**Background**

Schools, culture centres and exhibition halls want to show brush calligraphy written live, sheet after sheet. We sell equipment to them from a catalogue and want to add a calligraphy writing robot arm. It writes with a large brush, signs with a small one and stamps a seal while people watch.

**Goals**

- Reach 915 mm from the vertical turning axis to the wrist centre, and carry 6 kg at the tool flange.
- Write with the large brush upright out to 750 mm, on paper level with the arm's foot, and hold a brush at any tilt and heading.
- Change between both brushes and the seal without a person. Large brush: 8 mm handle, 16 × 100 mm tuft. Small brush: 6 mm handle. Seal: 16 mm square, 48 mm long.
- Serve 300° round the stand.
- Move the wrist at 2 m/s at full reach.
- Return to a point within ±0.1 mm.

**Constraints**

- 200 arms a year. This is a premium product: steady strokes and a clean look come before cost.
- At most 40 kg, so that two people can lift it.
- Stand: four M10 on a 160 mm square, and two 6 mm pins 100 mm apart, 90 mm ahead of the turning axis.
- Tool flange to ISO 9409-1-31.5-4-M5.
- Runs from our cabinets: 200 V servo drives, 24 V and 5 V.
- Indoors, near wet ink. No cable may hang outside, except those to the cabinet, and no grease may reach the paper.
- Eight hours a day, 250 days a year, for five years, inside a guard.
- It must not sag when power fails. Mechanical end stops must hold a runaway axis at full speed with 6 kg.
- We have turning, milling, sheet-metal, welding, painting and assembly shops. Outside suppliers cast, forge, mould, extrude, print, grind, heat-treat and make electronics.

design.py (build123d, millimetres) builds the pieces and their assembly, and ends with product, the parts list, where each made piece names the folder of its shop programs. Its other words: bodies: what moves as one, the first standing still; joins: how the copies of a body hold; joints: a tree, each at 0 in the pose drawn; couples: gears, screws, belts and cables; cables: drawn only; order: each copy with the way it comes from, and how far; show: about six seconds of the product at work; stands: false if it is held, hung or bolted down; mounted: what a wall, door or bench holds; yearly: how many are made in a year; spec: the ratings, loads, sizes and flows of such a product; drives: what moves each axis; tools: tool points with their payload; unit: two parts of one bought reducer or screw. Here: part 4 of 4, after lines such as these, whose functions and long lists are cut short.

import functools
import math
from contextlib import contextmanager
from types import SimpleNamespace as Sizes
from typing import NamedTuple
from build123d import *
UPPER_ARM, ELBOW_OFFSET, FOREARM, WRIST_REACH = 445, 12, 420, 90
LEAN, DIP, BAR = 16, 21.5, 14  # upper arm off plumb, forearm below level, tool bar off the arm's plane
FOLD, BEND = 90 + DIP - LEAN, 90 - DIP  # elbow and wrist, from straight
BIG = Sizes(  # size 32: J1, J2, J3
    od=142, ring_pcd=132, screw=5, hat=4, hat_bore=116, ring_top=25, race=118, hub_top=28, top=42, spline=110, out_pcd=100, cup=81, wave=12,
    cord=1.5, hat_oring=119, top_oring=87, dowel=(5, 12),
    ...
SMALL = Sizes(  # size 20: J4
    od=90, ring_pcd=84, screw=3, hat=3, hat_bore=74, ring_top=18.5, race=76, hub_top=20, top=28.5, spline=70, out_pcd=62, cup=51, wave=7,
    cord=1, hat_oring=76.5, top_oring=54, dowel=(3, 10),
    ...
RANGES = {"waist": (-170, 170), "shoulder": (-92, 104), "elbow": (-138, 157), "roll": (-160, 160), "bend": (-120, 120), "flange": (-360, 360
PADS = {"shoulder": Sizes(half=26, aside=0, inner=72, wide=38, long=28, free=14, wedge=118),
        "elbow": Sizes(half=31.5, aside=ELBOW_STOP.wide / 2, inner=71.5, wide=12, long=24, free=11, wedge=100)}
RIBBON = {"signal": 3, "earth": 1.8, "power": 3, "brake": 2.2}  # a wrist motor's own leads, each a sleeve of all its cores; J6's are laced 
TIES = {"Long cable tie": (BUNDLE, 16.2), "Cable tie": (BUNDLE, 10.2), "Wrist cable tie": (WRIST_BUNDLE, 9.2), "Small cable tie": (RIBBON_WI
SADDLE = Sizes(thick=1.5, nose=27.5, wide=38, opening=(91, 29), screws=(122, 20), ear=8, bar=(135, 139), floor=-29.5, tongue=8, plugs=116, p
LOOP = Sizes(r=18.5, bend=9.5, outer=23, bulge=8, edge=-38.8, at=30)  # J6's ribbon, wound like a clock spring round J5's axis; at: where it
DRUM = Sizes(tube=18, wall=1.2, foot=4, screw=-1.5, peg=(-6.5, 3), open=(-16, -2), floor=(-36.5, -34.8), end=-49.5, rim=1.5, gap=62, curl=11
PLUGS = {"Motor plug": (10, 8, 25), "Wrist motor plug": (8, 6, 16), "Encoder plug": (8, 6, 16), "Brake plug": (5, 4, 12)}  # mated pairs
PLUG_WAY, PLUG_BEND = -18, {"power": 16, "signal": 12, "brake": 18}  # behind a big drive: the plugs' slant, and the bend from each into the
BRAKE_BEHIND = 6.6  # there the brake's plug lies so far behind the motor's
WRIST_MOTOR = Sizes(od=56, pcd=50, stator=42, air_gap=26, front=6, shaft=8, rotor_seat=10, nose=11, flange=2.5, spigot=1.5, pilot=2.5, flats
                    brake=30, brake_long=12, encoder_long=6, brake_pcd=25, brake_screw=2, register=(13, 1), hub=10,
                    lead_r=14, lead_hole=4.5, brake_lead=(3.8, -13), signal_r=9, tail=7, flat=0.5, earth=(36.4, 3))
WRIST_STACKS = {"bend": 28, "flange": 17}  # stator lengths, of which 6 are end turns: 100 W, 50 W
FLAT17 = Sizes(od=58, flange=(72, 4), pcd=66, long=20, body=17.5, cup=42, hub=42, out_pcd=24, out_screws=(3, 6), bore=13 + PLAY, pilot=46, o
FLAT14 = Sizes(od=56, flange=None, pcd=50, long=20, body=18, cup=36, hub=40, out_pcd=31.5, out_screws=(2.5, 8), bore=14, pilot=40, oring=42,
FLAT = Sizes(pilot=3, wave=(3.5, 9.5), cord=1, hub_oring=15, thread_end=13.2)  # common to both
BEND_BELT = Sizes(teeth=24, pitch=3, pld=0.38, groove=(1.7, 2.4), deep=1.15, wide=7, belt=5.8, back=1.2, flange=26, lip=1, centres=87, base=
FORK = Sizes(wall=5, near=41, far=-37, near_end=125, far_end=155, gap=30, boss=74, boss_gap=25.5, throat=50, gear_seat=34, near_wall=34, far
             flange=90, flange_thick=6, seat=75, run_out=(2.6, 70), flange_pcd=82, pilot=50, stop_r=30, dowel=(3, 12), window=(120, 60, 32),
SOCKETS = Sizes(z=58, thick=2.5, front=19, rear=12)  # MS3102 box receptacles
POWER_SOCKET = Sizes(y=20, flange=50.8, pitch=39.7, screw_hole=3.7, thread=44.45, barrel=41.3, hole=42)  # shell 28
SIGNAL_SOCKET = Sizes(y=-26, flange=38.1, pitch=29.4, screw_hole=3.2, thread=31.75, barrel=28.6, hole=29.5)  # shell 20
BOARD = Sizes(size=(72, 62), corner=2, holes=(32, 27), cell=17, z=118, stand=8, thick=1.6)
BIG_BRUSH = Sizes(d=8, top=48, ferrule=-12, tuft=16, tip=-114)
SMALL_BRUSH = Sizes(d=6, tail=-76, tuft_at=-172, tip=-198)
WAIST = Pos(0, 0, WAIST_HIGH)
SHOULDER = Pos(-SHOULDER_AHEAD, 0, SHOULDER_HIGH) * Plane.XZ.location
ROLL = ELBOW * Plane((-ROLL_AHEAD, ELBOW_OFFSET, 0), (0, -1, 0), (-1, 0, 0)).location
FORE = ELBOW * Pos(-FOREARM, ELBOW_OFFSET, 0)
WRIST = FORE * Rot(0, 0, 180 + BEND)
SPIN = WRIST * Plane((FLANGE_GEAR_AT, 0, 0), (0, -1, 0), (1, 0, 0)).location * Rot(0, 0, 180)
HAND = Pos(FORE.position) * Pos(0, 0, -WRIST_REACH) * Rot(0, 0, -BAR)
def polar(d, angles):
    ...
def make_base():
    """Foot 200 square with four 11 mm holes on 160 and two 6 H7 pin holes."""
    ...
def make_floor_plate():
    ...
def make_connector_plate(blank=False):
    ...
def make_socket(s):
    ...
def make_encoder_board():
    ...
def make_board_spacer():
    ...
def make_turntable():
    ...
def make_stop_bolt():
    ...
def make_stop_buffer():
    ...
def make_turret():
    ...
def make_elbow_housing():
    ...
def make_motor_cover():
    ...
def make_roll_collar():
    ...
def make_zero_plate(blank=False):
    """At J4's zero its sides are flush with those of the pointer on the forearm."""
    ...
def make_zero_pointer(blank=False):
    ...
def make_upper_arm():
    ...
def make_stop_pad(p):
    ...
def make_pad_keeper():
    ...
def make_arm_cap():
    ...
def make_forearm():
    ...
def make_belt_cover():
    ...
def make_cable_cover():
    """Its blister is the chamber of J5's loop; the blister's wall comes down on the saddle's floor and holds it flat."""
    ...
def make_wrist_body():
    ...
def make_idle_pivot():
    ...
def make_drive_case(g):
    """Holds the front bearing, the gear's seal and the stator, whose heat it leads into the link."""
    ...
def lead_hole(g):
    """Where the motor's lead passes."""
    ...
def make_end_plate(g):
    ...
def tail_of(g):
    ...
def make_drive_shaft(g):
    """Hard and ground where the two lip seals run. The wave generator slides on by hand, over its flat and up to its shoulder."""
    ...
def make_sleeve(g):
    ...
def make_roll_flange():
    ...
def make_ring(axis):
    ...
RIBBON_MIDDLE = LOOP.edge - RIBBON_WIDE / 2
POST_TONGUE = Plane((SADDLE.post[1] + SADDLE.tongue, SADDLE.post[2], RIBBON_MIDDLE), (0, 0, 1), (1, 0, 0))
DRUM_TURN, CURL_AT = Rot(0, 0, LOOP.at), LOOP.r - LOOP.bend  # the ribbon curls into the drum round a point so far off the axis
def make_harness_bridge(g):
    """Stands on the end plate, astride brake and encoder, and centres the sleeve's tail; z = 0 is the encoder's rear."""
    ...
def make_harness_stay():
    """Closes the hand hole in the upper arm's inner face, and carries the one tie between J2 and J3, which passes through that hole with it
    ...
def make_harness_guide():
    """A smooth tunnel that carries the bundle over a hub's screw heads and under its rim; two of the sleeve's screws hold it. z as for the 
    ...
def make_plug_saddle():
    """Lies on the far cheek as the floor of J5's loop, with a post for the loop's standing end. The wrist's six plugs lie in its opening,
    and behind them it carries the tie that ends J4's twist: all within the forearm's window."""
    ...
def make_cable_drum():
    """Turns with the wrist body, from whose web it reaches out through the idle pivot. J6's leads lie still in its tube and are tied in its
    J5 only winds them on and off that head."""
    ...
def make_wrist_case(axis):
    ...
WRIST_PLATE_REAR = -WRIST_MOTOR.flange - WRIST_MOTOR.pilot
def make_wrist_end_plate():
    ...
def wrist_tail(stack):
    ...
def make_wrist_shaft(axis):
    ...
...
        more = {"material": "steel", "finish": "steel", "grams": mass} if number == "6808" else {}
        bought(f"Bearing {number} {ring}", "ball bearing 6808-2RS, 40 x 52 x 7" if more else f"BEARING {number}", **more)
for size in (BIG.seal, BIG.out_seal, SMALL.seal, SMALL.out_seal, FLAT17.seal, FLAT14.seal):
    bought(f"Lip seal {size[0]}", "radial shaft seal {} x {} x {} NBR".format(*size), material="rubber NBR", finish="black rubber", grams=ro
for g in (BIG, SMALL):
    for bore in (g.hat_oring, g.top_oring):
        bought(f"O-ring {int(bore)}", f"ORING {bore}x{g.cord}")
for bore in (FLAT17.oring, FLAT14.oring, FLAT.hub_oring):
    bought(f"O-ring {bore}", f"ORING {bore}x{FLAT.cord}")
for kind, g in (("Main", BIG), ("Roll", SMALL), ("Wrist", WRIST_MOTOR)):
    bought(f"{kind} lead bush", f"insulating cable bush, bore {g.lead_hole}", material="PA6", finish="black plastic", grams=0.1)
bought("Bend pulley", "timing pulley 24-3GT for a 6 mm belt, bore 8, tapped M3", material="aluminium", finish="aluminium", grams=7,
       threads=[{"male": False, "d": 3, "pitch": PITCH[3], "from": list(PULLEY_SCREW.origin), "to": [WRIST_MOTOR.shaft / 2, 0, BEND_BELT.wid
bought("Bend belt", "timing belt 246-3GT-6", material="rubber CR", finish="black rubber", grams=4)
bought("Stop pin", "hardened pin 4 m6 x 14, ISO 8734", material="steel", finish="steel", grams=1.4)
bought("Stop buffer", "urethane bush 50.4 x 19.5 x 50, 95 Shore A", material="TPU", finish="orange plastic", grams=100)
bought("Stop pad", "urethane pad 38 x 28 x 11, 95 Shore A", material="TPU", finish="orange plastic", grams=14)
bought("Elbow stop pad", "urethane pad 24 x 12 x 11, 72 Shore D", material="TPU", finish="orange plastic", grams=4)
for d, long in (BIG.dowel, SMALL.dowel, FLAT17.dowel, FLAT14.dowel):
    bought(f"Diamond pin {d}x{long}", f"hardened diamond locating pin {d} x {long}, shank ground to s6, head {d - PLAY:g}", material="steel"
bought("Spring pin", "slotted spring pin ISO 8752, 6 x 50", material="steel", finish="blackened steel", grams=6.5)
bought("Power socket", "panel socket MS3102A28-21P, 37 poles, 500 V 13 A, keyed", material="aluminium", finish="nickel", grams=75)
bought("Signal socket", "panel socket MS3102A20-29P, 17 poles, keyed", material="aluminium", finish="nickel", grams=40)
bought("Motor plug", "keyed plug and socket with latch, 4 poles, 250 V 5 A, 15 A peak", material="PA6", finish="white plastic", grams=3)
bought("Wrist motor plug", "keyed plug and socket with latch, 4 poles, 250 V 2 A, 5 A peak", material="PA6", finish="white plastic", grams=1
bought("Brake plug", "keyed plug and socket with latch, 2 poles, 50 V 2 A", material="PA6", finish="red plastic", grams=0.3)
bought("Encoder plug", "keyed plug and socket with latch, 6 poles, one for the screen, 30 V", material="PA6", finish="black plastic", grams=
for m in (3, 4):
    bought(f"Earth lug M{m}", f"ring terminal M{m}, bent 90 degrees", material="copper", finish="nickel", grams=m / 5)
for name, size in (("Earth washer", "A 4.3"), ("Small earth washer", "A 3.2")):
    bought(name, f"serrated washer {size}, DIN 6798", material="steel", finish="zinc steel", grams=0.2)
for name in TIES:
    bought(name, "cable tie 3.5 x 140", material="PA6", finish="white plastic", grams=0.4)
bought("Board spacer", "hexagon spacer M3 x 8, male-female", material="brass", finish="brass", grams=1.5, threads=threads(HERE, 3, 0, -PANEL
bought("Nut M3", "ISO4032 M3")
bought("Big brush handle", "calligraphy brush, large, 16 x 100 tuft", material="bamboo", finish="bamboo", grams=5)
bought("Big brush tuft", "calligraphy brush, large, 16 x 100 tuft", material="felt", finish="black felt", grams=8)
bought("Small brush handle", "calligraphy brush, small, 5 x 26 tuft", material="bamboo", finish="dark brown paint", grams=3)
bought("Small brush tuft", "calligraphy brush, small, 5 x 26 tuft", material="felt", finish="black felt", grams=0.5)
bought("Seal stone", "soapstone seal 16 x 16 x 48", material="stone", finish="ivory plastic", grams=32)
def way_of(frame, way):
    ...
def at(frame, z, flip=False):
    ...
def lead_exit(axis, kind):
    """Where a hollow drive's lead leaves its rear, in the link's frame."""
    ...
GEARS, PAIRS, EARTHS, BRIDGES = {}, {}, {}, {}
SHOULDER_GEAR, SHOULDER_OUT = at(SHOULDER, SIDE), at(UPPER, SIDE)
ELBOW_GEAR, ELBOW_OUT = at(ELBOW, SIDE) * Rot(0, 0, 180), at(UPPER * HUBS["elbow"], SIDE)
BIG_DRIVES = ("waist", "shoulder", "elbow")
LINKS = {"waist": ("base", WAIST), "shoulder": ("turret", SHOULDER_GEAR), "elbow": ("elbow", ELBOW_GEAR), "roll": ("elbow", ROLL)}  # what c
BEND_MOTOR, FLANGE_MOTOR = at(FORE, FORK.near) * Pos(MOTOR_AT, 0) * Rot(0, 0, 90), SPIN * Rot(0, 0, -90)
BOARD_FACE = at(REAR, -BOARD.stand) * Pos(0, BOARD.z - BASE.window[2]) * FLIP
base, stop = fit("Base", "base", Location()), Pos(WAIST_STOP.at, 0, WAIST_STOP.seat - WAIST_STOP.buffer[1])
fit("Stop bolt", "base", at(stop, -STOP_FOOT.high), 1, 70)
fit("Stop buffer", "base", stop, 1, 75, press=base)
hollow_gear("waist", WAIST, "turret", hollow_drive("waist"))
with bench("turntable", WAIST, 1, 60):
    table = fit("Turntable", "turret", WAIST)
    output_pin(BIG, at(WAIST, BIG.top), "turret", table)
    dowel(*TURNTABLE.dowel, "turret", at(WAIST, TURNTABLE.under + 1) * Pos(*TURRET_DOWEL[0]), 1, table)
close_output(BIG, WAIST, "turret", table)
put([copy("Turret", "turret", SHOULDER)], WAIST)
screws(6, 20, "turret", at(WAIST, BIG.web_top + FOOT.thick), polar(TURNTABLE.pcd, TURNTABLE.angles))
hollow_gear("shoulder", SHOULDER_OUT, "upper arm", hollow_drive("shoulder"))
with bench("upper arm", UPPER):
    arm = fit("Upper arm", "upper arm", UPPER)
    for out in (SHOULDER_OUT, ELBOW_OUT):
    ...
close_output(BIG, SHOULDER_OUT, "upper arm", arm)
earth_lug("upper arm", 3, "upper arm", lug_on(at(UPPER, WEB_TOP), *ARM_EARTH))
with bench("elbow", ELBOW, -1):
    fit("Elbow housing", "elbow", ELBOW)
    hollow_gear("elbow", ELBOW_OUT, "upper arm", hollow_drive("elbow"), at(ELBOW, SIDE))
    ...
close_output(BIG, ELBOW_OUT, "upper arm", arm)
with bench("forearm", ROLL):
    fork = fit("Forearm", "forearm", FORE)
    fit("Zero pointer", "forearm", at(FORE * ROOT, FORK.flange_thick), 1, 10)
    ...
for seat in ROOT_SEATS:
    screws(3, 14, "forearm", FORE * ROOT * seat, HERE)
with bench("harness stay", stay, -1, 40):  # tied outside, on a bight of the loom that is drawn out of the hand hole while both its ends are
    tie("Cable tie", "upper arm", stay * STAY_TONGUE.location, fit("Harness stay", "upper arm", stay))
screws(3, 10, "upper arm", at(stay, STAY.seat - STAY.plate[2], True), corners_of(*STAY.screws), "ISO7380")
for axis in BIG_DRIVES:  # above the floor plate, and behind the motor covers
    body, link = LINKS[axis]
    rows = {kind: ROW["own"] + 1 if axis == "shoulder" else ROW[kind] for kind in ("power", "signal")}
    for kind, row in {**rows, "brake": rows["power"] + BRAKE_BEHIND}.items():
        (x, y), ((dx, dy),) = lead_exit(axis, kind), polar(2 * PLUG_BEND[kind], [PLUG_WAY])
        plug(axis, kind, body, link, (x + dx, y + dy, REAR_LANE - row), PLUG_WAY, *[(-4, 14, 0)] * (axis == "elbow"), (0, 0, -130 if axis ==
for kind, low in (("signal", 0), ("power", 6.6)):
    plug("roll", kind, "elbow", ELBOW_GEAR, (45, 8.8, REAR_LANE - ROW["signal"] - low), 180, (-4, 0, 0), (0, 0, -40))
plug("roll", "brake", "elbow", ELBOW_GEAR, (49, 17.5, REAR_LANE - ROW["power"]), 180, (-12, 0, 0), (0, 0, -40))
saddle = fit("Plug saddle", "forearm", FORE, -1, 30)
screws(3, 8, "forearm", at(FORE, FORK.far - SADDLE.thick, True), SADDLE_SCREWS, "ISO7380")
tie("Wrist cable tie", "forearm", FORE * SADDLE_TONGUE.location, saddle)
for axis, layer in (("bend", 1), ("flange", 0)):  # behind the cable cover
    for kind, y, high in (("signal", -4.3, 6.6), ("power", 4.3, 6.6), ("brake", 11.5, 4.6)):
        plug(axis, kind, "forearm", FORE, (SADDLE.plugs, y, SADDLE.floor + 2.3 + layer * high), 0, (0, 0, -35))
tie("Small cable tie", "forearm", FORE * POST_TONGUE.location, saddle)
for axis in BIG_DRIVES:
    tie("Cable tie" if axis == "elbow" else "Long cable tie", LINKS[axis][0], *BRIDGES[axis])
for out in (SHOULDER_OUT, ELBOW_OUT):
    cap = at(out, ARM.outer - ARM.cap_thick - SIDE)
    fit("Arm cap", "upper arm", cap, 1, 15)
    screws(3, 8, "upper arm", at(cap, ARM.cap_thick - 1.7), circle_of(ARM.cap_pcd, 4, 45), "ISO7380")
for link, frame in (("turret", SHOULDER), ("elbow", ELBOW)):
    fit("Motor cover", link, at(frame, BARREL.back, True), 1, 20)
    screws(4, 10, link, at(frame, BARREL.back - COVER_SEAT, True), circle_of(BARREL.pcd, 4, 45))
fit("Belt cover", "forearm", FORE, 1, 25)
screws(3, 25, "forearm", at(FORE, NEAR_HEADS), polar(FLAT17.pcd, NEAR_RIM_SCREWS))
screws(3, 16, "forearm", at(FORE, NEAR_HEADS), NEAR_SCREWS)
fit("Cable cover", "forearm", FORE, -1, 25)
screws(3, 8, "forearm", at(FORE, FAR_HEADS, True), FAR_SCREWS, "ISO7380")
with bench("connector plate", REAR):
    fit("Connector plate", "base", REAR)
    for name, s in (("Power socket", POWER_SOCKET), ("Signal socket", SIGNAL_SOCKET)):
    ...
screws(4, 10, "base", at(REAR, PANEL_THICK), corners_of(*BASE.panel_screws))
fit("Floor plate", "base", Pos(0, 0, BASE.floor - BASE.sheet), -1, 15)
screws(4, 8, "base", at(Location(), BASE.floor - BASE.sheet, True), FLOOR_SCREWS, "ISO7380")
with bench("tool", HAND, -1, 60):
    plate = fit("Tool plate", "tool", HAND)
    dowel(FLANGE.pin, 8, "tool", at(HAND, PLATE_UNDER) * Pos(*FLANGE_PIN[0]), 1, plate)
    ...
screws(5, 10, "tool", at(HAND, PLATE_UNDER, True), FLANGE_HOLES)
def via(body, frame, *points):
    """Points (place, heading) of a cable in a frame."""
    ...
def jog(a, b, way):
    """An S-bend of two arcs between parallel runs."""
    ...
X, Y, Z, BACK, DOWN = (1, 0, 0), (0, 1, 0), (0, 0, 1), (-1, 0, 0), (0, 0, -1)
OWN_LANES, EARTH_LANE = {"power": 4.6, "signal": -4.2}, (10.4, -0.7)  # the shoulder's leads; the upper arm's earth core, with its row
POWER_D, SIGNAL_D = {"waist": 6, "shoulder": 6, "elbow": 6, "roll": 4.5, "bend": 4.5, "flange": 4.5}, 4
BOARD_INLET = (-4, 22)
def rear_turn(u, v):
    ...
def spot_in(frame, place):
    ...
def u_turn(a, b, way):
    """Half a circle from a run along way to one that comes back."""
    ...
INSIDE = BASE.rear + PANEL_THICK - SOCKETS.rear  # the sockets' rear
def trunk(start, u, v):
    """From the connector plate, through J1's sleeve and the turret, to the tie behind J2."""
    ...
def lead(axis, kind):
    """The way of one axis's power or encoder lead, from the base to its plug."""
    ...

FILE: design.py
def brake_branch(axis):
    """The brake's pair leaves the power lead just before the motor's plug, and ends in a plug of its own."""
    body, pair, long = PAIRS[axis, "brake"]
    _, motor_pair, motor_long = PAIRS[axis, "power"]
    if axis in WRIST_STACKS:
        return via(body, pair, *jog(spot_in(pair, Pos(*lead(axis, "power")[-3][1])), (0, 0, long), DOWN))
    behind = via(body, motor_pair, ((2, 1.2 - BRAKE_BEHIND, motor_long), DOWN)) * (axis in BIG_DRIVES)
    return [lead(axis, "power")[-2], *behind, *via(body, pair, ((0, 0, long), DOWN))]


def round_about(x, r, angle, z):
    """The point of a left-hand turn about (x, 0)."""
    (u, v), = polar(2, [angle])
    return (x + r * u, r * v, z), (-v, u, 0)


def through_loop(begin, kind, rise):
    """From a plug to the saddle's post, one and a half times round the drum and into it, and up its tube as far as rise."""
    r, outer, bend, before = LOOP.r, LOOP.outer, LOOP.bend, list(RIBBON.values())[:list(RIBBON).index(kind)]
    z, tip, tied = LOOP.edge - sum(before) - RIBBON[kind] / 2, POST_TONGUE.origin.X + 1, SADDLE.post[2] - 1.7
    level = (tip + (begin[0] - tip) / 2, begin[1], z)
    way = via("forearm", FORE, *jog(begin, level, BACK), *jog(level, (tip, tied, z), BACK)[1:], ((SADDLE.post[0], tied, z), BACK),
              *[round_about(0, outer, angle, z) for angle in (90, 180, 270)], *u_turn((LOOP.bulge, -outer, z), (LOOP.bulge, r, z), X), round_about(0, r, 90, z))
    leave = 135 + math.degrees((RIBBON_MIDDLE - z) / bend / math.sqrt(2))
    (x, y, _), _ = round_about(CURL_AT, bend * math.sqrt(2), leave + 45, z)
    return way + via("wrist", WRIST * DRUM_TURN, *[round_about(0, r, angle, z) for angle in (-135, -90, -45, 0)], *[round_about(CURL_AT, bend, angle, z) for angle in (45, 90, leave)],
                     ((x, y, z + bend), Z), ((x, y, rise), Z))

def pigtail(axis, kind):
    """A motor's, a brake's or an encoder's own lead, from its plug."""
    (body, pair, _), m = PAIRS[axis, kind], WRIST_MOTOR
    way = via(body, pair, ((0, 0, 0), DOWN))
    if axis in LINKS:
        g, link = BIG if axis in BIG_DRIVES else SMALL, LINKS[axis][1]
        (x, y), begin = lead_exit(axis, kind), spot_in(link, pair)
        bent = begin[2] + PLUG_BEND[kind] if g is BIG else tail_of(g)
        way = way + via(body, link, ((x, y, bent), Z)) if g is BIG else via(body, link, *jog(begin, (x, y, bent), Z))
        last = {"power": -g.stator_front - g.stack, "brake": tail_of(g) + g.encoder_long, "signal": tail_of(g)}[kind]
        return way + via(body, link, *[((x, y, last), Z)] * (last > bent + 0.1))
    rear = wrist_tail(WRIST_STACKS[axis])
    spot, last = {"power": (lead_hole(m)[0], -m.front - WRIST_STACKS[axis]), "brake": (m.brake_lead, rear + m.encoder_long), "signal": ((0, m.signal_r), rear)}[kind]
    if axis == "flange":
        return through_loop(spot_in(FORE, pair), kind, DRUM.open[0] + 2) + via("wrist", FLANGE_MOTOR, *[((*spot, z), Z) for z in sorted({rear, last})])
    if kind == "signal":
        return way + via(body, BEND_MOTOR, ((*polar(m.brake, [240])[0], rear + 1.6), Y))
    return way + via(body, BEND_MOTOR, *[((*spot, z), Z) for z in sorted({min(rear + m.brake_long, last), last})])


def earth(name):
    """An earth core, from the power socket or from a motor's plug to its lug."""
    body, barrel = EARTHS[name]
    end = via(body, barrel, ((0, 0, 0), DOWN))
    if name == "base":
        return via(body, Location(), *u_turn((INSIDE, POWER_SOCKET.y - 10, SOCKETS.z + 10), tuple(barrel.position), BACK))
    if name == "upper arm":
        (u, v), top = EARTH_LANE, spot_in(SHOULDER_OUT, barrel)
        way = trunk((INSIDE, POWER_SOCKET.y - 10, SOCKETS.z + 4), u, v) + via("turret", SHOULDER_GEAR, *rear_turn(u, v))
        return way + via(body, SHOULDER_OUT, *u_turn((-v, u, top[2] - 4), (*top[:2], top[2] - 4), Z)[:2]) + end
    link, pair, _ = PAIRS[name, "power"]
    if name == "flange":
        return through_loop(spot_in(FORE, pair * Pos(-3, -1)), "earth", DRUM.open[0]) + end
    if name in BIG_DRIVES:
        return via(link, pair, ((-3.8, 2, 0), DOWN)) + via(body, barrel, ((0, 0, 10), DOWN)) + end
    return via(link, pair, ((3, 2 * (name == "bend"), 0), DOWN)) + end


def cable(d, colour, way):
    return {"d": d, "finish": f"{colour} rubber", "through": way}


CABLES = [cable(POWER_D[axis], "orange", lead(axis, "power")) for axis in POWER_D] + [cable(SIGNAL_D, "green", lead(axis, "signal")) for axis in POWER_D]
PIGTAIL_D = {**dict.fromkeys(BIG_DRIVES, {**RIBBON, "power": 5, "signal": SIGNAL_D}), "roll": {**RIBBON, "power": 4, "signal": SIGNAL_D}, "bend": RIBBON, "flange": RIBBON}
CABLES += [cable(PIGTAIL_D[axis][kind], {"power": "orange", "signal": "green", "brake": "red"}[kind], pigtail(axis, kind)) for axis, kind in PAIRS]
CABLES += [cable(RIBBON["brake"], "red", brake_branch(axis)) for axis in POWER_D]
CABLES += [cable(RIBBON["earth"] if name in POWER_D else 2.5, "yellow", earth(name)) for name in EARTHS]
inlet = (at(BOARD_FACE, BOARD.thick) * Pos(*BOARD_INLET)).position
CABLES += [cable(6, "grey", via("base", Location(), ((INSIDE, SIGNAL_SOCKET.y, SOCKETS.z), BACK), *u_turn((inlet.X - 5, SIGNAL_SOCKET.y, SOCKETS.z), (inlet.X - 5, inlet.Y, inlet.Z), BACK), (tuple(inlet), X)))]


def over(waist, out=0, up=0, tilt=0, roll=0, flange=0):
    rest = FORE.position - SHOULDER.position
    x, z, fore = rest.X - out, rest.Z + up, math.hypot(FOREARM, ELBOW_OFFSET)
    reach = math.hypot(x, z)
    lean = math.degrees(math.atan2(z, x) - math.acos((UPPER_ARM**2 + reach**2 - fore**2) / (2 * UPPER_ARM * reach))) - 90
    fold = 180 - math.degrees(math.acos((UPPER_ARM**2 + fore**2 - reach**2) / (2 * UPPER_ARM * fore)) - math.atan2(ELBOW_OFFSET, FOREARM))
    values = {"waist": waist, "shoulder": lean - LEAN, "elbow": fold - FOLD, "roll": roll, "bend": LEAN - lean + FOLD - fold - tilt, "flange": flange}
    return {joint: round(value, 1) for joint, value in values.items()}


SHOW = [(over(0, 0, -45), 0.5), (over(0, 0, -40, roll=12), 0.3), (over(0, 0, -40, roll=-12), 0.4), (over(0, 0, 20), 0.4),
        (over(-30, 60, 10), 0.6), (over(-30, 60, -45), 0.3), (over(-48, 60, -48), 0.5), (over(-39, 150, 0), 0.4),
        (over(-39, 150, -45), 0.3), (over(-39, -40, -48), 0.6), (over(-25, 0, 110), 0.4),
        (over(-20, -20, 60, 112, flange=180 - BAR), 1), (over(-20, -20, -52, 90, flange=180 - BAR), 0.5), (over(-20, -70, -52, 90, flange=180 - BAR), 0.4),
        (over(-20, -100, 20, 90, flange=180 - BAR), 0.4), (over(-20, -100, 20, 90, flange=-BAR), 0.8),
        (over(-20, -100, -87, 90, flange=-BAR), 0.5), (over(-20, -100, 20, 90, flange=-BAR), 0.4),
        (over(0), 0.8)]


def placed(name, piece):
    return [place * piece for place in PLACES[name]]


if __name__ == "__main__":
    assembly = Compound(children=[
        *placed("Base", make_base()),  # Base
        *placed("Drive case", make_drive_case(BIG)),  # Drive case
        *placed("Bearing 6808 outer", make_bearing(*BEARINGS["6808"], inner=False)),  # Bearing 6808 outer
        *placed("Bearing 6808 inner", make_bearing(*BEARINGS["6808"], inner=True)),  # Bearing 6808 inner
        *placed("Drive shaft", make_drive_shaft(BIG)),  # Drive shaft
        *placed("Lip seal 40", make_lip_seal(*BIG.seal)),  # Lip seal 40
        *placed("Waist stator", make_stator(BIG, BIG.stack)),  # Waist stator
        *placed("Waist rotor", make_rotor(BIG, BIG.stack)),  # Waist rotor
        *placed("End plate", make_end_plate(BIG)),  # End plate
        *placed("Earth washer", make_earth_washer(4)),  # Earth washer
        *placed("Earth lug M4", make_lug(4)),  # Earth lug M4
        *placed("Main lead bush", make_lead_bush(BIG, BIG.plate + 2)),  # Main lead bush
        *placed("Main brake", make_unit_body(BIG, "brake")),  # Main brake
        *placed("Main brake disc", make_unit_disc(BIG, "brake")),  # Main brake disc
        *placed("Main encoder", make_unit_body(BIG, "encoder")),  # Main encoder
        *placed("Main encoder ring", make_unit_disc(BIG, "encoder")),  # Main encoder ring
        *placed("Harness bridge", make_harness_bridge(BIG)),  # Harness bridge
        *placed("O-ring 119", make_oring(BIG.hat_oring, BIG.cord)),  # O-ring 119
        *placed("Main flexspline", make_flexspline(BIG)),  # Main flexspline
        *placed("Main outer ring", make_outer_ring(BIG)),  # Main outer ring
        *placed("Main inner ring", make_inner_ring(BIG)),  # Main inner ring
        *placed("Main circular spline", make_circular_spline(BIG)),  # Main circular spline
        *placed("Main wave generator", make_wave_generator(BIG)),  # Main wave generator
        *placed("Washer ring", make_ring("waist")),  # Washer ring
        *placed("Spring pin", make_spring_pin()),  # Spring pin
        *placed("O-ring 87", make_oring(BIG.top_oring, BIG.cord)),  # O-ring 87
        *placed("Turntable", make_turntable()),  # Turntable
        *placed("Lip seal 35", make_lip_seal(*BIG.out_seal)),  # Lip seal 35
        *placed("Cable sleeve", make_sleeve(BIG)),  # Cable sleeve
        *placed("Stop buffer", make_stop_buffer()),  # Stop buffer
        *placed("Stop bolt", make_stop_bolt()),  # Stop bolt
        *placed("Turret", make_turret()),  # Turret
        *placed("Shoulder stator", make_stator(BIG, BIG.stack)),  # Shoulder stator
        *placed("Shoulder rotor", make_rotor(BIG, BIG.stack)),  # Shoulder rotor
        *placed("Shoulder flexspline", make_flexspline(BIG)),  # Shoulder flexspline
        *placed("Shoulder outer ring", make_outer_ring(BIG)),  # Shoulder outer ring
        *placed("Shoulder inner ring", make_inner_ring(BIG)),  # Shoulder inner ring
        *placed("Shoulder circular spline", make_circular_spline(BIG)),  # Shoulder circular spline
        *placed("Shoulder wave generator", make_wave_generator(BIG)),  # Shoulder wave generator
        *placed("Shoulder stop ring", make_ring("shoulder")),  # Shoulder stop ring
        *placed("Upper arm", make_upper_arm()),  # Upper arm
        *placed("Stop pad", make_stop_pad(PADS["shoulder"])),  # Stop pad
        *placed("Elbow stop pad", make_stop_pad(PADS["elbow"])),  # Elbow stop pad
        *placed("Pad keeper", make_pad_keeper()),  # Pad keeper
        *placed("Harness guide", make_harness_guide()),  # Harness guide
        *placed("Small earth washer", make_earth_washer(3)),  # Small earth washer
        *placed("Earth lug M3", make_lug(3)),  # Earth lug M3
        *placed("Elbow housing", make_elbow_housing()),  # Elbow housing
        *placed("Elbow stator", make_stator(BIG, BIG.stack)),  # Elbow stator
        *placed("Elbow rotor", make_rotor(BIG, BIG.stack)),  # Elbow rotor
        *placed("Elbow stop ring", make_ring("elbow")),  # Elbow stop ring
        *placed("Roll case", make_drive_case(SMALL)),  # Roll case
        *placed("Bearing 6805 outer", make_bearing(*BEARINGS["6805"], inner=False)),  # Bearing 6805 outer
        *placed("Bearing 6805 inner", make_bearing(*BEARINGS["6805"], inner=True)),  # Bearing 6805 inner
        *placed("Roll shaft", make_drive_shaft(SMALL)),  # Roll shaft
        *placed("Lip seal 25", make_lip_seal(*SMALL.seal)),  # Lip seal 25
        *placed("Roll stator", make_stator(SMALL, SMALL.stack)),  # Roll stator
        *placed("Roll rotor", make_rotor(SMALL, SMALL.stack)),  # Roll rotor
        *placed("Roll end plate", make_end_plate(SMALL)),  # Roll end plate
        *placed("Roll lead bush", make_lead_bush(SMALL, SMALL.plate + 2)),  # Roll lead bush
        *placed("Roll brake", make_unit_body(SMALL, "brake")),  # Roll brake
        *placed("Roll brake disc", make_unit_disc(SMALL, "brake")),  # Roll brake disc
        *placed("Roll encoder", make_unit_body(SMALL, "encoder")),  # Roll encoder
        *placed("Roll encoder ring", make_unit_disc(SMALL, "encoder")),  # Roll encoder ring
        *placed("Roll bridge", make_harness_bridge(SMALL)),  # Roll bridge
        *placed("O-ring 76", make_oring(SMALL.hat_oring, SMALL.cord)),  # O-ring 76
        *placed("Roll flexspline", make_flexspline(SMALL)),  # Roll flexspline
        *placed("Roll outer ring", make_outer_ring(SMALL)),  # Roll outer ring
        *placed("Roll inner ring", make_inner_ring(SMALL)),  # Roll inner ring
        *placed("Roll circular spline", make_circular_spline(SMALL)),  # Roll circular spline
        *placed("Roll wave generator", make_wave_generator(SMALL)),  # Roll wave generator
        *placed("O-ring 54", make_oring(SMALL.top_oring, SMALL.cord)),  # O-ring 54
        *placed("Roll flange", make_roll_flange()),  # Roll flange
        *placed("Lip seal 22", make_lip_seal(*SMALL.out_seal)),  # Lip seal 22
        *placed("Roll sleeve", make_sleeve(SMALL)),  # Roll sleeve
        *placed("Roll collar", make_roll_collar()),  # Roll collar
        *placed("Zero plate", make_zero_plate()),  # Zero plate
        *placed("Forearm", make_forearm()),  # Forearm
        *placed("Wrist body", make_wrist_body()),  # Wrist body
        *placed("Gear cap", make_gear_cap()),  # Gear cap
        *placed("Bearing 688 outer", make_bearing(*BEARINGS["688"], inner=False)),  # Bearing 688 outer
        *placed("Bearing 688 inner", make_bearing(*BEARINGS["688"], inner=True)),  # Bearing 688 inner
        *placed("Lip seal 10", make_lip_seal(*FLAT17.seal)),  # Lip seal 10
        *placed("Bend input shaft", make_bend_input_shaft()),  # Bend input shaft
        *placed("O-ring 50", make_oring(FLAT17.oring, FLAT.cord)),  # O-ring 50
        *placed("Bend gear housing", make_flat_housing(FLAT17)),  # Bend gear housing
        *placed("Bend flexspline", make_flat_output(FLAT17)),  # Bend flexspline
        *placed("Bend wave generator", make_flat_wave(FLAT17)),  # Bend wave generator
        *placed("Bearing 686 outer", make_bearing(*BEARINGS["686"], inner=False)),  # Bearing 686 outer
        *placed("Bearing 686 inner", make_bearing(*BEARINGS["686"], inner=True)),  # Bearing 686 inner
        *placed("O-ring 15", make_oring(FLAT.hub_oring, FLAT.cord)),  # O-ring 15
        *placed("Bend pulley", make_bend_pulley()),  # Bend pulley
        *placed("Flange motor case", make_wrist_case("flange")),  # Flange motor case
        *placed("Flange motor shaft", make_wrist_shaft("flange")),  # Flange motor shaft
        *placed("Flange stator", make_stator(WRIST_MOTOR, WRIST_STACKS["flange"])),  # Flange stator
        *placed("Flange rotor", make_rotor(WRIST_MOTOR, WRIST_STACKS["flange"])),  # Flange rotor
        *placed("Wrist end plate", make_wrist_end_plate()),  # Wrist end plate
        *placed("Wrist lead bush", make_lead_bush(WRIST_MOTOR, WRIST_MOTOR.spigot - WRIST_PLATE_REAR)),  # Wrist lead bush
        *placed("Wrist brake", make_unit_body(WRIST_MOTOR, "brake")),  # Wrist brake
        *placed("Wrist brake disc", make_unit_disc(WRIST_MOTOR, "brake")),  # Wrist brake disc
        *placed("Wrist encoder", make_unit_body(WRIST_MOTOR, "encoder")),  # Wrist encoder
        *placed("Wrist encoder ring", make_unit_disc(WRIST_MOTOR, "encoder")),  # Wrist encoder ring
        *placed("Lip seal 7", make_lip_seal(*FLAT14.seal)),  # Lip seal 7
        *placed("O-ring 42", make_oring(FLAT14.oring, FLAT.cord)),  # O-ring 42
        *placed("Flange gear housing", make_flat_housing(FLAT14)),  # Flange gear housing
        *placed("Flange flexspline", make_flat_output(FLAT14)),  # Flange flexspline
        *placed("Flange wave generator", make_flat_wave(FLAT14)),  # Flange wave generator
        *placed("Tool flange", make_tool_flange()),  # Tool flange
        *placed("Small cable tie", make_cable_tie(*TIES["Small cable tie"])),  # Small cable tie
        *placed("Idle pivot", make_idle_pivot()),  # Idle pivot
        *placed("Cable drum", make_cable_drum()),  # Cable drum
        *placed("Stop pin", make_dowel(4, 14)),  # Stop pin
        *placed("Bend motor case", make_wrist_case("bend")),  # Bend motor case
        *placed("Bend motor shaft", make_wrist_shaft("bend")),  # Bend motor shaft
        *placed("Bend stator", make_stator(WRIST_MOTOR, WRIST_STACKS["bend"])),  # Bend stator
        *placed("Bend rotor", make_rotor(WRIST_MOTOR, WRIST_STACKS["bend"])),  # Bend rotor
        *placed("Bend motor plate", make_bend_motor_plate()),  # Bend motor plate
        *placed("Nut M3", make_nut()),  # Nut M3
        *placed("Bend belt", make_belt(BEND_BELT)),  # Bend belt
        *placed("Zero pointer", make_zero_pointer()),  # Zero pointer
        *placed("Motor plug", make_plug(*PLUGS["Motor plug"])),  # Motor plug
        *placed("Encoder plug", make_plug(*PLUGS["Encoder plug"])),  # Encoder plug
        *placed("Brake plug", make_plug(*PLUGS["Brake plug"])),  # Brake plug
        *placed("Wrist motor plug", make_plug(*PLUGS["Wrist motor plug"])),  # Wrist motor plug
        *placed("Plug saddle", make_plug_saddle()),  # Plug saddle
        *placed("Wrist cable tie", make_cable_tie(*TIES["Wrist cable tie"])),  # Wrist cable tie
        *placed("Long cable tie", make_cable_tie(*TIES["Long cable tie"])),  # Long cable tie
        *placed("Cable tie", make_cable_tie(*TIES["Cable tie"])),  # Cable tie
        *placed("Harness stay", make_harness_stay()),  # Harness stay
        *placed("Arm cap", make_arm_cap()),  # Arm cap
        *placed("Motor cover", make_motor_cover()),  # Motor cover
        *placed("Belt cover", make_belt_cover()),  # Belt cover
        *placed("Cable cover", make_cable_cover()),  # Cable cover
        *placed("Connector plate", make_connector_plate()),  # Connector plate
        *placed("Power socket", make_socket(POWER_SOCKET)),  # Power socket
        *placed("Signal socket", make_socket(SIGNAL_SOCKET)),  # Signal socket
        *placed("Board spacer", make_board_spacer()),  # Board spacer
        *placed("Encoder board", make_encoder_board()),  # Encoder board
        *placed("Floor plate", make_floor_plate()),  # Floor plate
        *placed("Tool plate", make_tool_plate()),  # Tool plate
        *placed("Brush collar", make_brush_collar()),  # Brush collar
        *placed("Big brush handle", make_big_handle()),  # Big brush handle
        *placed("Big brush tuft", make_tuft(BIG_BRUSH.tuft - 3, BIG_BRUSH.tuft, BIG_BRUSH.ferrule - BIG_BRUSH.tip)),  # Big brush tuft
        *placed("Brush clamp", make_brush_clamp()),  # Brush clamp
        *placed("Small brush handle", make_small_handle()),  # Small brush handle
        *placed("Small brush tuft", make_tuft(SMALL_BRUSH.d - 1, SMALL_BRUSH.d - 1, SMALL_BRUSH.tuft_at - SMALL_BRUSH.tip)),  # Small brush tuft
        *placed("Seal hanger", make_seal_hanger()),  # Seal hanger
        *placed("Seal rod", make_seal_rod()),  # Seal rod
        *placed("Seal holder", make_seal_holder()),  # Seal holder
        *placed("Seal stone", make_seal_stone()),  # Seal stone
        *placed("Button screw M3x10", make_screw("ISO7380", 3, 10)),  # Button screw M3x10
        *placed("Button screw M3x4", make_screw("ISO7380", 3, 4)),  # Button screw M3x4
        *placed("Button screw M3x6", make_screw("ISO7380", 3, 6)),  # Button screw M3x6
        *placed("Button screw M3x8", make_screw("ISO7380", 3, 8)),  # Button screw M3x8
        *placed("Button screw M4x10", make_screw("ISO7380", 4, 10)),  # Button screw M4x10
        *placed("Button screw M4x6", make_screw("ISO7380", 4, 6)),  # Button screw M4x6
        *placed("Button screw M4x8", make_screw("ISO7380", 4, 8)),  # Button screw M4x8
        *placed("Diamond pin 3x10", make_diamond_pin(*SMALL.dowel)),  # Diamond pin 3x10
        *placed("Diamond pin 3x8", make_diamond_pin(*FLAT14.dowel)),  # Diamond pin 3x8
        *placed("Diamond pin 4x10", make_diamond_pin(*FLAT17.dowel)),  # Diamond pin 4x10
        *placed("Diamond pin 5x12", make_diamond_pin(*BIG.dowel)),  # Diamond pin 5x12
        *placed("Dowel 3x12", make_dowel(3, 12)),  # Dowel 3x12
        *placed("Dowel 5x8", make_dowel(5, 8)),  # Dowel 5x8
        *placed("Dowel 8x20", make_dowel(8, 20)),  # Dowel 8x20
        *placed("Screw M2.5x10", make_screw("ISO4762", 2.5, 10)),  # Screw M2.5x10
        *placed("Screw M2.5x14", make_screw("ISO4762", 2.5, 14)),  # Screw M2.5x14
        *placed("Screw M2.5x16", make_screw("ISO4762", 2.5, 16)),  # Screw M2.5x16
        *placed("Screw M2.5x30", make_screw("ISO4762", 2.5, 30)),  # Screw M2.5x30
        *placed("Screw M2.5x6", make_screw("ISO4762", 2.5, 6)),  # Screw M2.5x6
        *placed("Screw M2.5x8", make_screw("ISO4762", 2.5, 8)),  # Screw M2.5x8
        *placed("Screw M2x16", make_screw("ISO4762", 2, 16)),  # Screw M2x16
        *placed("Screw M2x8", make_screw("ISO4762", 2, 8)),  # Screw M2x8
        *placed("Screw M3x10", make_screw("ISO4762", 3, 10)),  # Screw M3x10
        *placed("Screw M3x14", make_screw("ISO4762", 3, 14)),  # Screw M3x14
        *placed("Screw M3x16", make_screw("ISO4762", 3, 16)),  # Screw M3x16
        *placed("Screw M3x20", make_screw("ISO4762", 3, 20)),  # Screw M3x20
        *placed("Screw M3x25", make_screw("ISO4762", 3, 25)),  # Screw M3x25
        *placed("Screw M3x30", make_screw("ISO4762", 3, 30)),  # Screw M3x30
        *placed("Screw M3x35", make_screw("ISO4762", 3, 35)),  # Screw M3x35
        *placed("Screw M3x45", make_screw("ISO4762", 3, 45)),  # Screw M3x45
        *placed("Screw M3x55", make_screw("ISO4762", 3, 55)),  # Screw M3x55
        *placed("Screw M3x6", make_screw("ISO4762", 3, 6)),  # Screw M3x6
        *placed("Screw M3x8", make_screw("ISO4762", 3, 8)),  # Screw M3x8
        *placed("Screw M4x10", make_screw("ISO4762", 4, 10)),  # Screw M4x10
        *placed("Screw M4x12", make_screw("ISO4762", 4, 12)),  # Screw M4x12
        *placed("Screw M4x16", make_screw("ISO4762", 4, 16)),  # Screw M4x16
        *placed("Screw M4x8", make_screw("ISO4762", 4, 8)),  # Screw M4x8
        *placed("Screw M5x10", make_screw("ISO4762", 5, 10)),  # Screw M5x10
        *placed("Screw M5x35", make_screw("ISO4762", 5, 35)),  # Screw M5x35
        *placed("Screw M5x50", make_screw("ISO4762", 5, 50)),  # Screw M5x50
        *placed("Screw M6x20", make_screw("ISO4762", 6, 20)),  # Screw M6x20
        *placed("Set screw M3x5", make_screw("ISO4026", 3, 5)),  # Set screw M3x5
        *placed("Set screw M4x6", make_screw("ISO4026", 4, 6)),  # Set screw M4x6
    ])


def hinge(name, on, moves, frame, span=None):
    joint = {"name": name, "type": "hinge", "on": on, "moves": moves, "at": list(frame.position), "axis": way_of(frame, Z)}
    return {**joint, "range": span} if span else joint


def travel(axis, drawn=0):
    return [end - drawn for end in RANGES[axis]]


product = {
    "name": "Six-axis calligraphy robot arm",
    "yearly": 200,
    "pieces": PIECES,
    "bodies": BODIES,
    "joins": JOINS,

    "joints": [
        hinge("waist", "base", "turret", at(WAIST, 15), travel("waist")),
        hinge("shoulder", "turret", "upper arm", at(SHOULDER_GEAR, 15), travel("shoulder", LEAN)),
        hinge("elbow", "upper arm", "elbow", at(ELBOW_GEAR, 15), travel("elbow", FOLD)),
        hinge("roll", "elbow", "forearm", at(ROLL, 11), travel("roll")),
        hinge("bend", "forearm", "wrist", FORE, travel("bend", BEND)),
        hinge("flange", "wrist", "tool", at(SPIN, 15), travel("flange")),
        hinge("waist input", "base", "waist input", WAIST),
        hinge("shoulder rotor", "turret", "shoulder rotor", SHOULDER_GEAR),
        hinge("elbow rotor", "elbow", "elbow rotor", ELBOW_GEAR),
        hinge("roll rotor", "elbow", "roll rotor", ROLL),
        hinge("bend input", "forearm", "bend input", at(FORE, FORK.near)),
        hinge("bend motor", "forearm", "bend motor", BEND_MOTOR),
        hinge("flange rotor", "wrist", "flange rotor", SPIN),
    ],
    # With the hat held and the circular spline as output, a gear of 100 : 1 gives 101 : 1.
    "couples": [
        *[{"follows": rotor, "drive": axis, "ratio": ratio, "between": GEARS[axis], "unit": True} for axis, rotor, ratio in (
            ("waist", "waist input", 101), ("shoulder", "shoulder rotor", 121), ("elbow", "elbow rotor", -101), ("roll", "roll rotor", 81), ("bend", "bend input", -80), ("flange", "flange rotor", -50))],
        {"follows": "bend motor", "drive": "bend input", "between": ["Bend pulley-2", "Bend pulley-1"], "belt": "Bend belt-1"},
    ],
    # (Motor torque - drag of seals, bearings and grease at full speed) x ratio x 0.8, or the reducer's own rating where that is lower.
    # The drag is 0.72 N m at J1 and J3, 0.68 at J2, 0.33 at J4, 0.08 at J5 and 0.06 at J6.
    "drives": [
        {"joint": "waist", "by": ["Waist stator-1", "Waist rotor-1"], "rated": 135, "peak": 433, "speed": 180, "brake": True},
        {"joint": "shoulder", "by": ["Shoulder stator-1", "Shoulder rotor-1"], "rated": 165, "peak": 459, "speed": 150, "brake": True},
        {"joint": "elbow", "by": ["Elbow stator-1", "Elbow rotor-1"], "rated": 135, "peak": 300, "speed": 180, "brake": True},
        {"joint": "roll", "by": ["Roll stator-1", "Roll rotor-1"], "rated": 20, "peak": 60, "speed": 225, "brake": True},
        {"joint": "bend", "by": ["Bend stator-1", "Bend rotor-1"], "rated": 15, "peak": 29, "speed": 225, "brake": True},
        {"joint": "flange", "by": ["Flange stator-1", "Flange rotor-1"], "rated": 3.7, "peak": 12, "speed": 360, "brake": True},
    ],
    "tools": [{"on": "Tool flange-1", "at": list(HAND.position), "payload_kg": 6}],
    # The six servo drives, the brake relays and the two-channel stop circuit stand in the cabinet, which is left out; a stop takes torque off and drops the brakes.
    # Rails at the power socket: 200 V three-phase from each drive (J1 to J3: 4.4 A, 13 A peak; J4: 1.6 A, 4.8 A peak; J5: 1.1 A, 3.3 A peak; J6: 0.6 A, 1.8 A peak),
    #   24 V 1.6 A from the brake relays, and earth. Breaker, overload trips and the brake rail's fuse are the cabinet's.
#   Its poles in their order: earth of the plate, earth of the upper arm, U, V, W and earth of J1 to J6, the feeds of brakes 1 to 6, one return
#   to which the six brakes are spliced behind the socket, and four spares.
    # Rail at the signal socket: 5 V 0.6 A from the drives, fused on the encoder board, whose 3.6 V cell keeps the turn counts; it is changed with the 5 V on.
    # The harness is a loom of loose, fine-stranded ETFE cores, as arms have inside: each lead is a bundle in a spiral screen, which bears twisting,
    #   and a woven sleeve against chafing, with no extruded sheath.
    # Orange: drive n to motor n through its plug: three phases (0.75 mm2, 1.6 across, to J3; 0.25 mm2, 1.1 across, beyond) and earth (0.75 mm2), to which
    #   the screen is joined. Red: the brake pair (0.25 mm2), which runs in the orange lead, leaves it before that plug, and meets the brake's own flying pair in a plug of its own.
    # Green, the usual colour of feedback leads: encoder n through its plug to the board (5 V, ground, data pair, cell, screen). Grey: board to the signal socket.
    #   The board takes the screens through its spacers to the earthed connector plate, and on to the signal socket.
    # Yellow: earth, 1.5 mm2, to the connector plate and to the upper arm, and 0.75 mm2 from each plug to its motor's metal: every link has its own, and no bearing carries it.
    # The twist of J1 to J4 is taken between two ties, laid neutral at mid-travel: 280 mm at J1, 380 at J2 and J3, 260 at J4.
    # J5 twists nothing: its 240 degrees wind 78 mm of J6's laced leads on and off the drum, in a loop of 280 mm whose radius stays over 18 mm.
    # The leads have 150 mm of slack behind the connector plate, 60 at each plug and 30 between ties, to be drawn out of the openings; they are drawn taut
    "cables": CABLES,
    "order": ORDER,
    "show": [{"move": move, "seconds": seconds} for move, seconds in SHOW],
    # The arm is bolted to a stand, and works inside a guard: it has no force limit, and its links pass each other closely.
    "stands": False,
    "mounted": ["Base-1"],
    "spec": {"grams": 35300, "volts": 200, "mates": [["Tool flange-1", "PCD 31.5"], ["Base-1", "holes 160"]]},
}
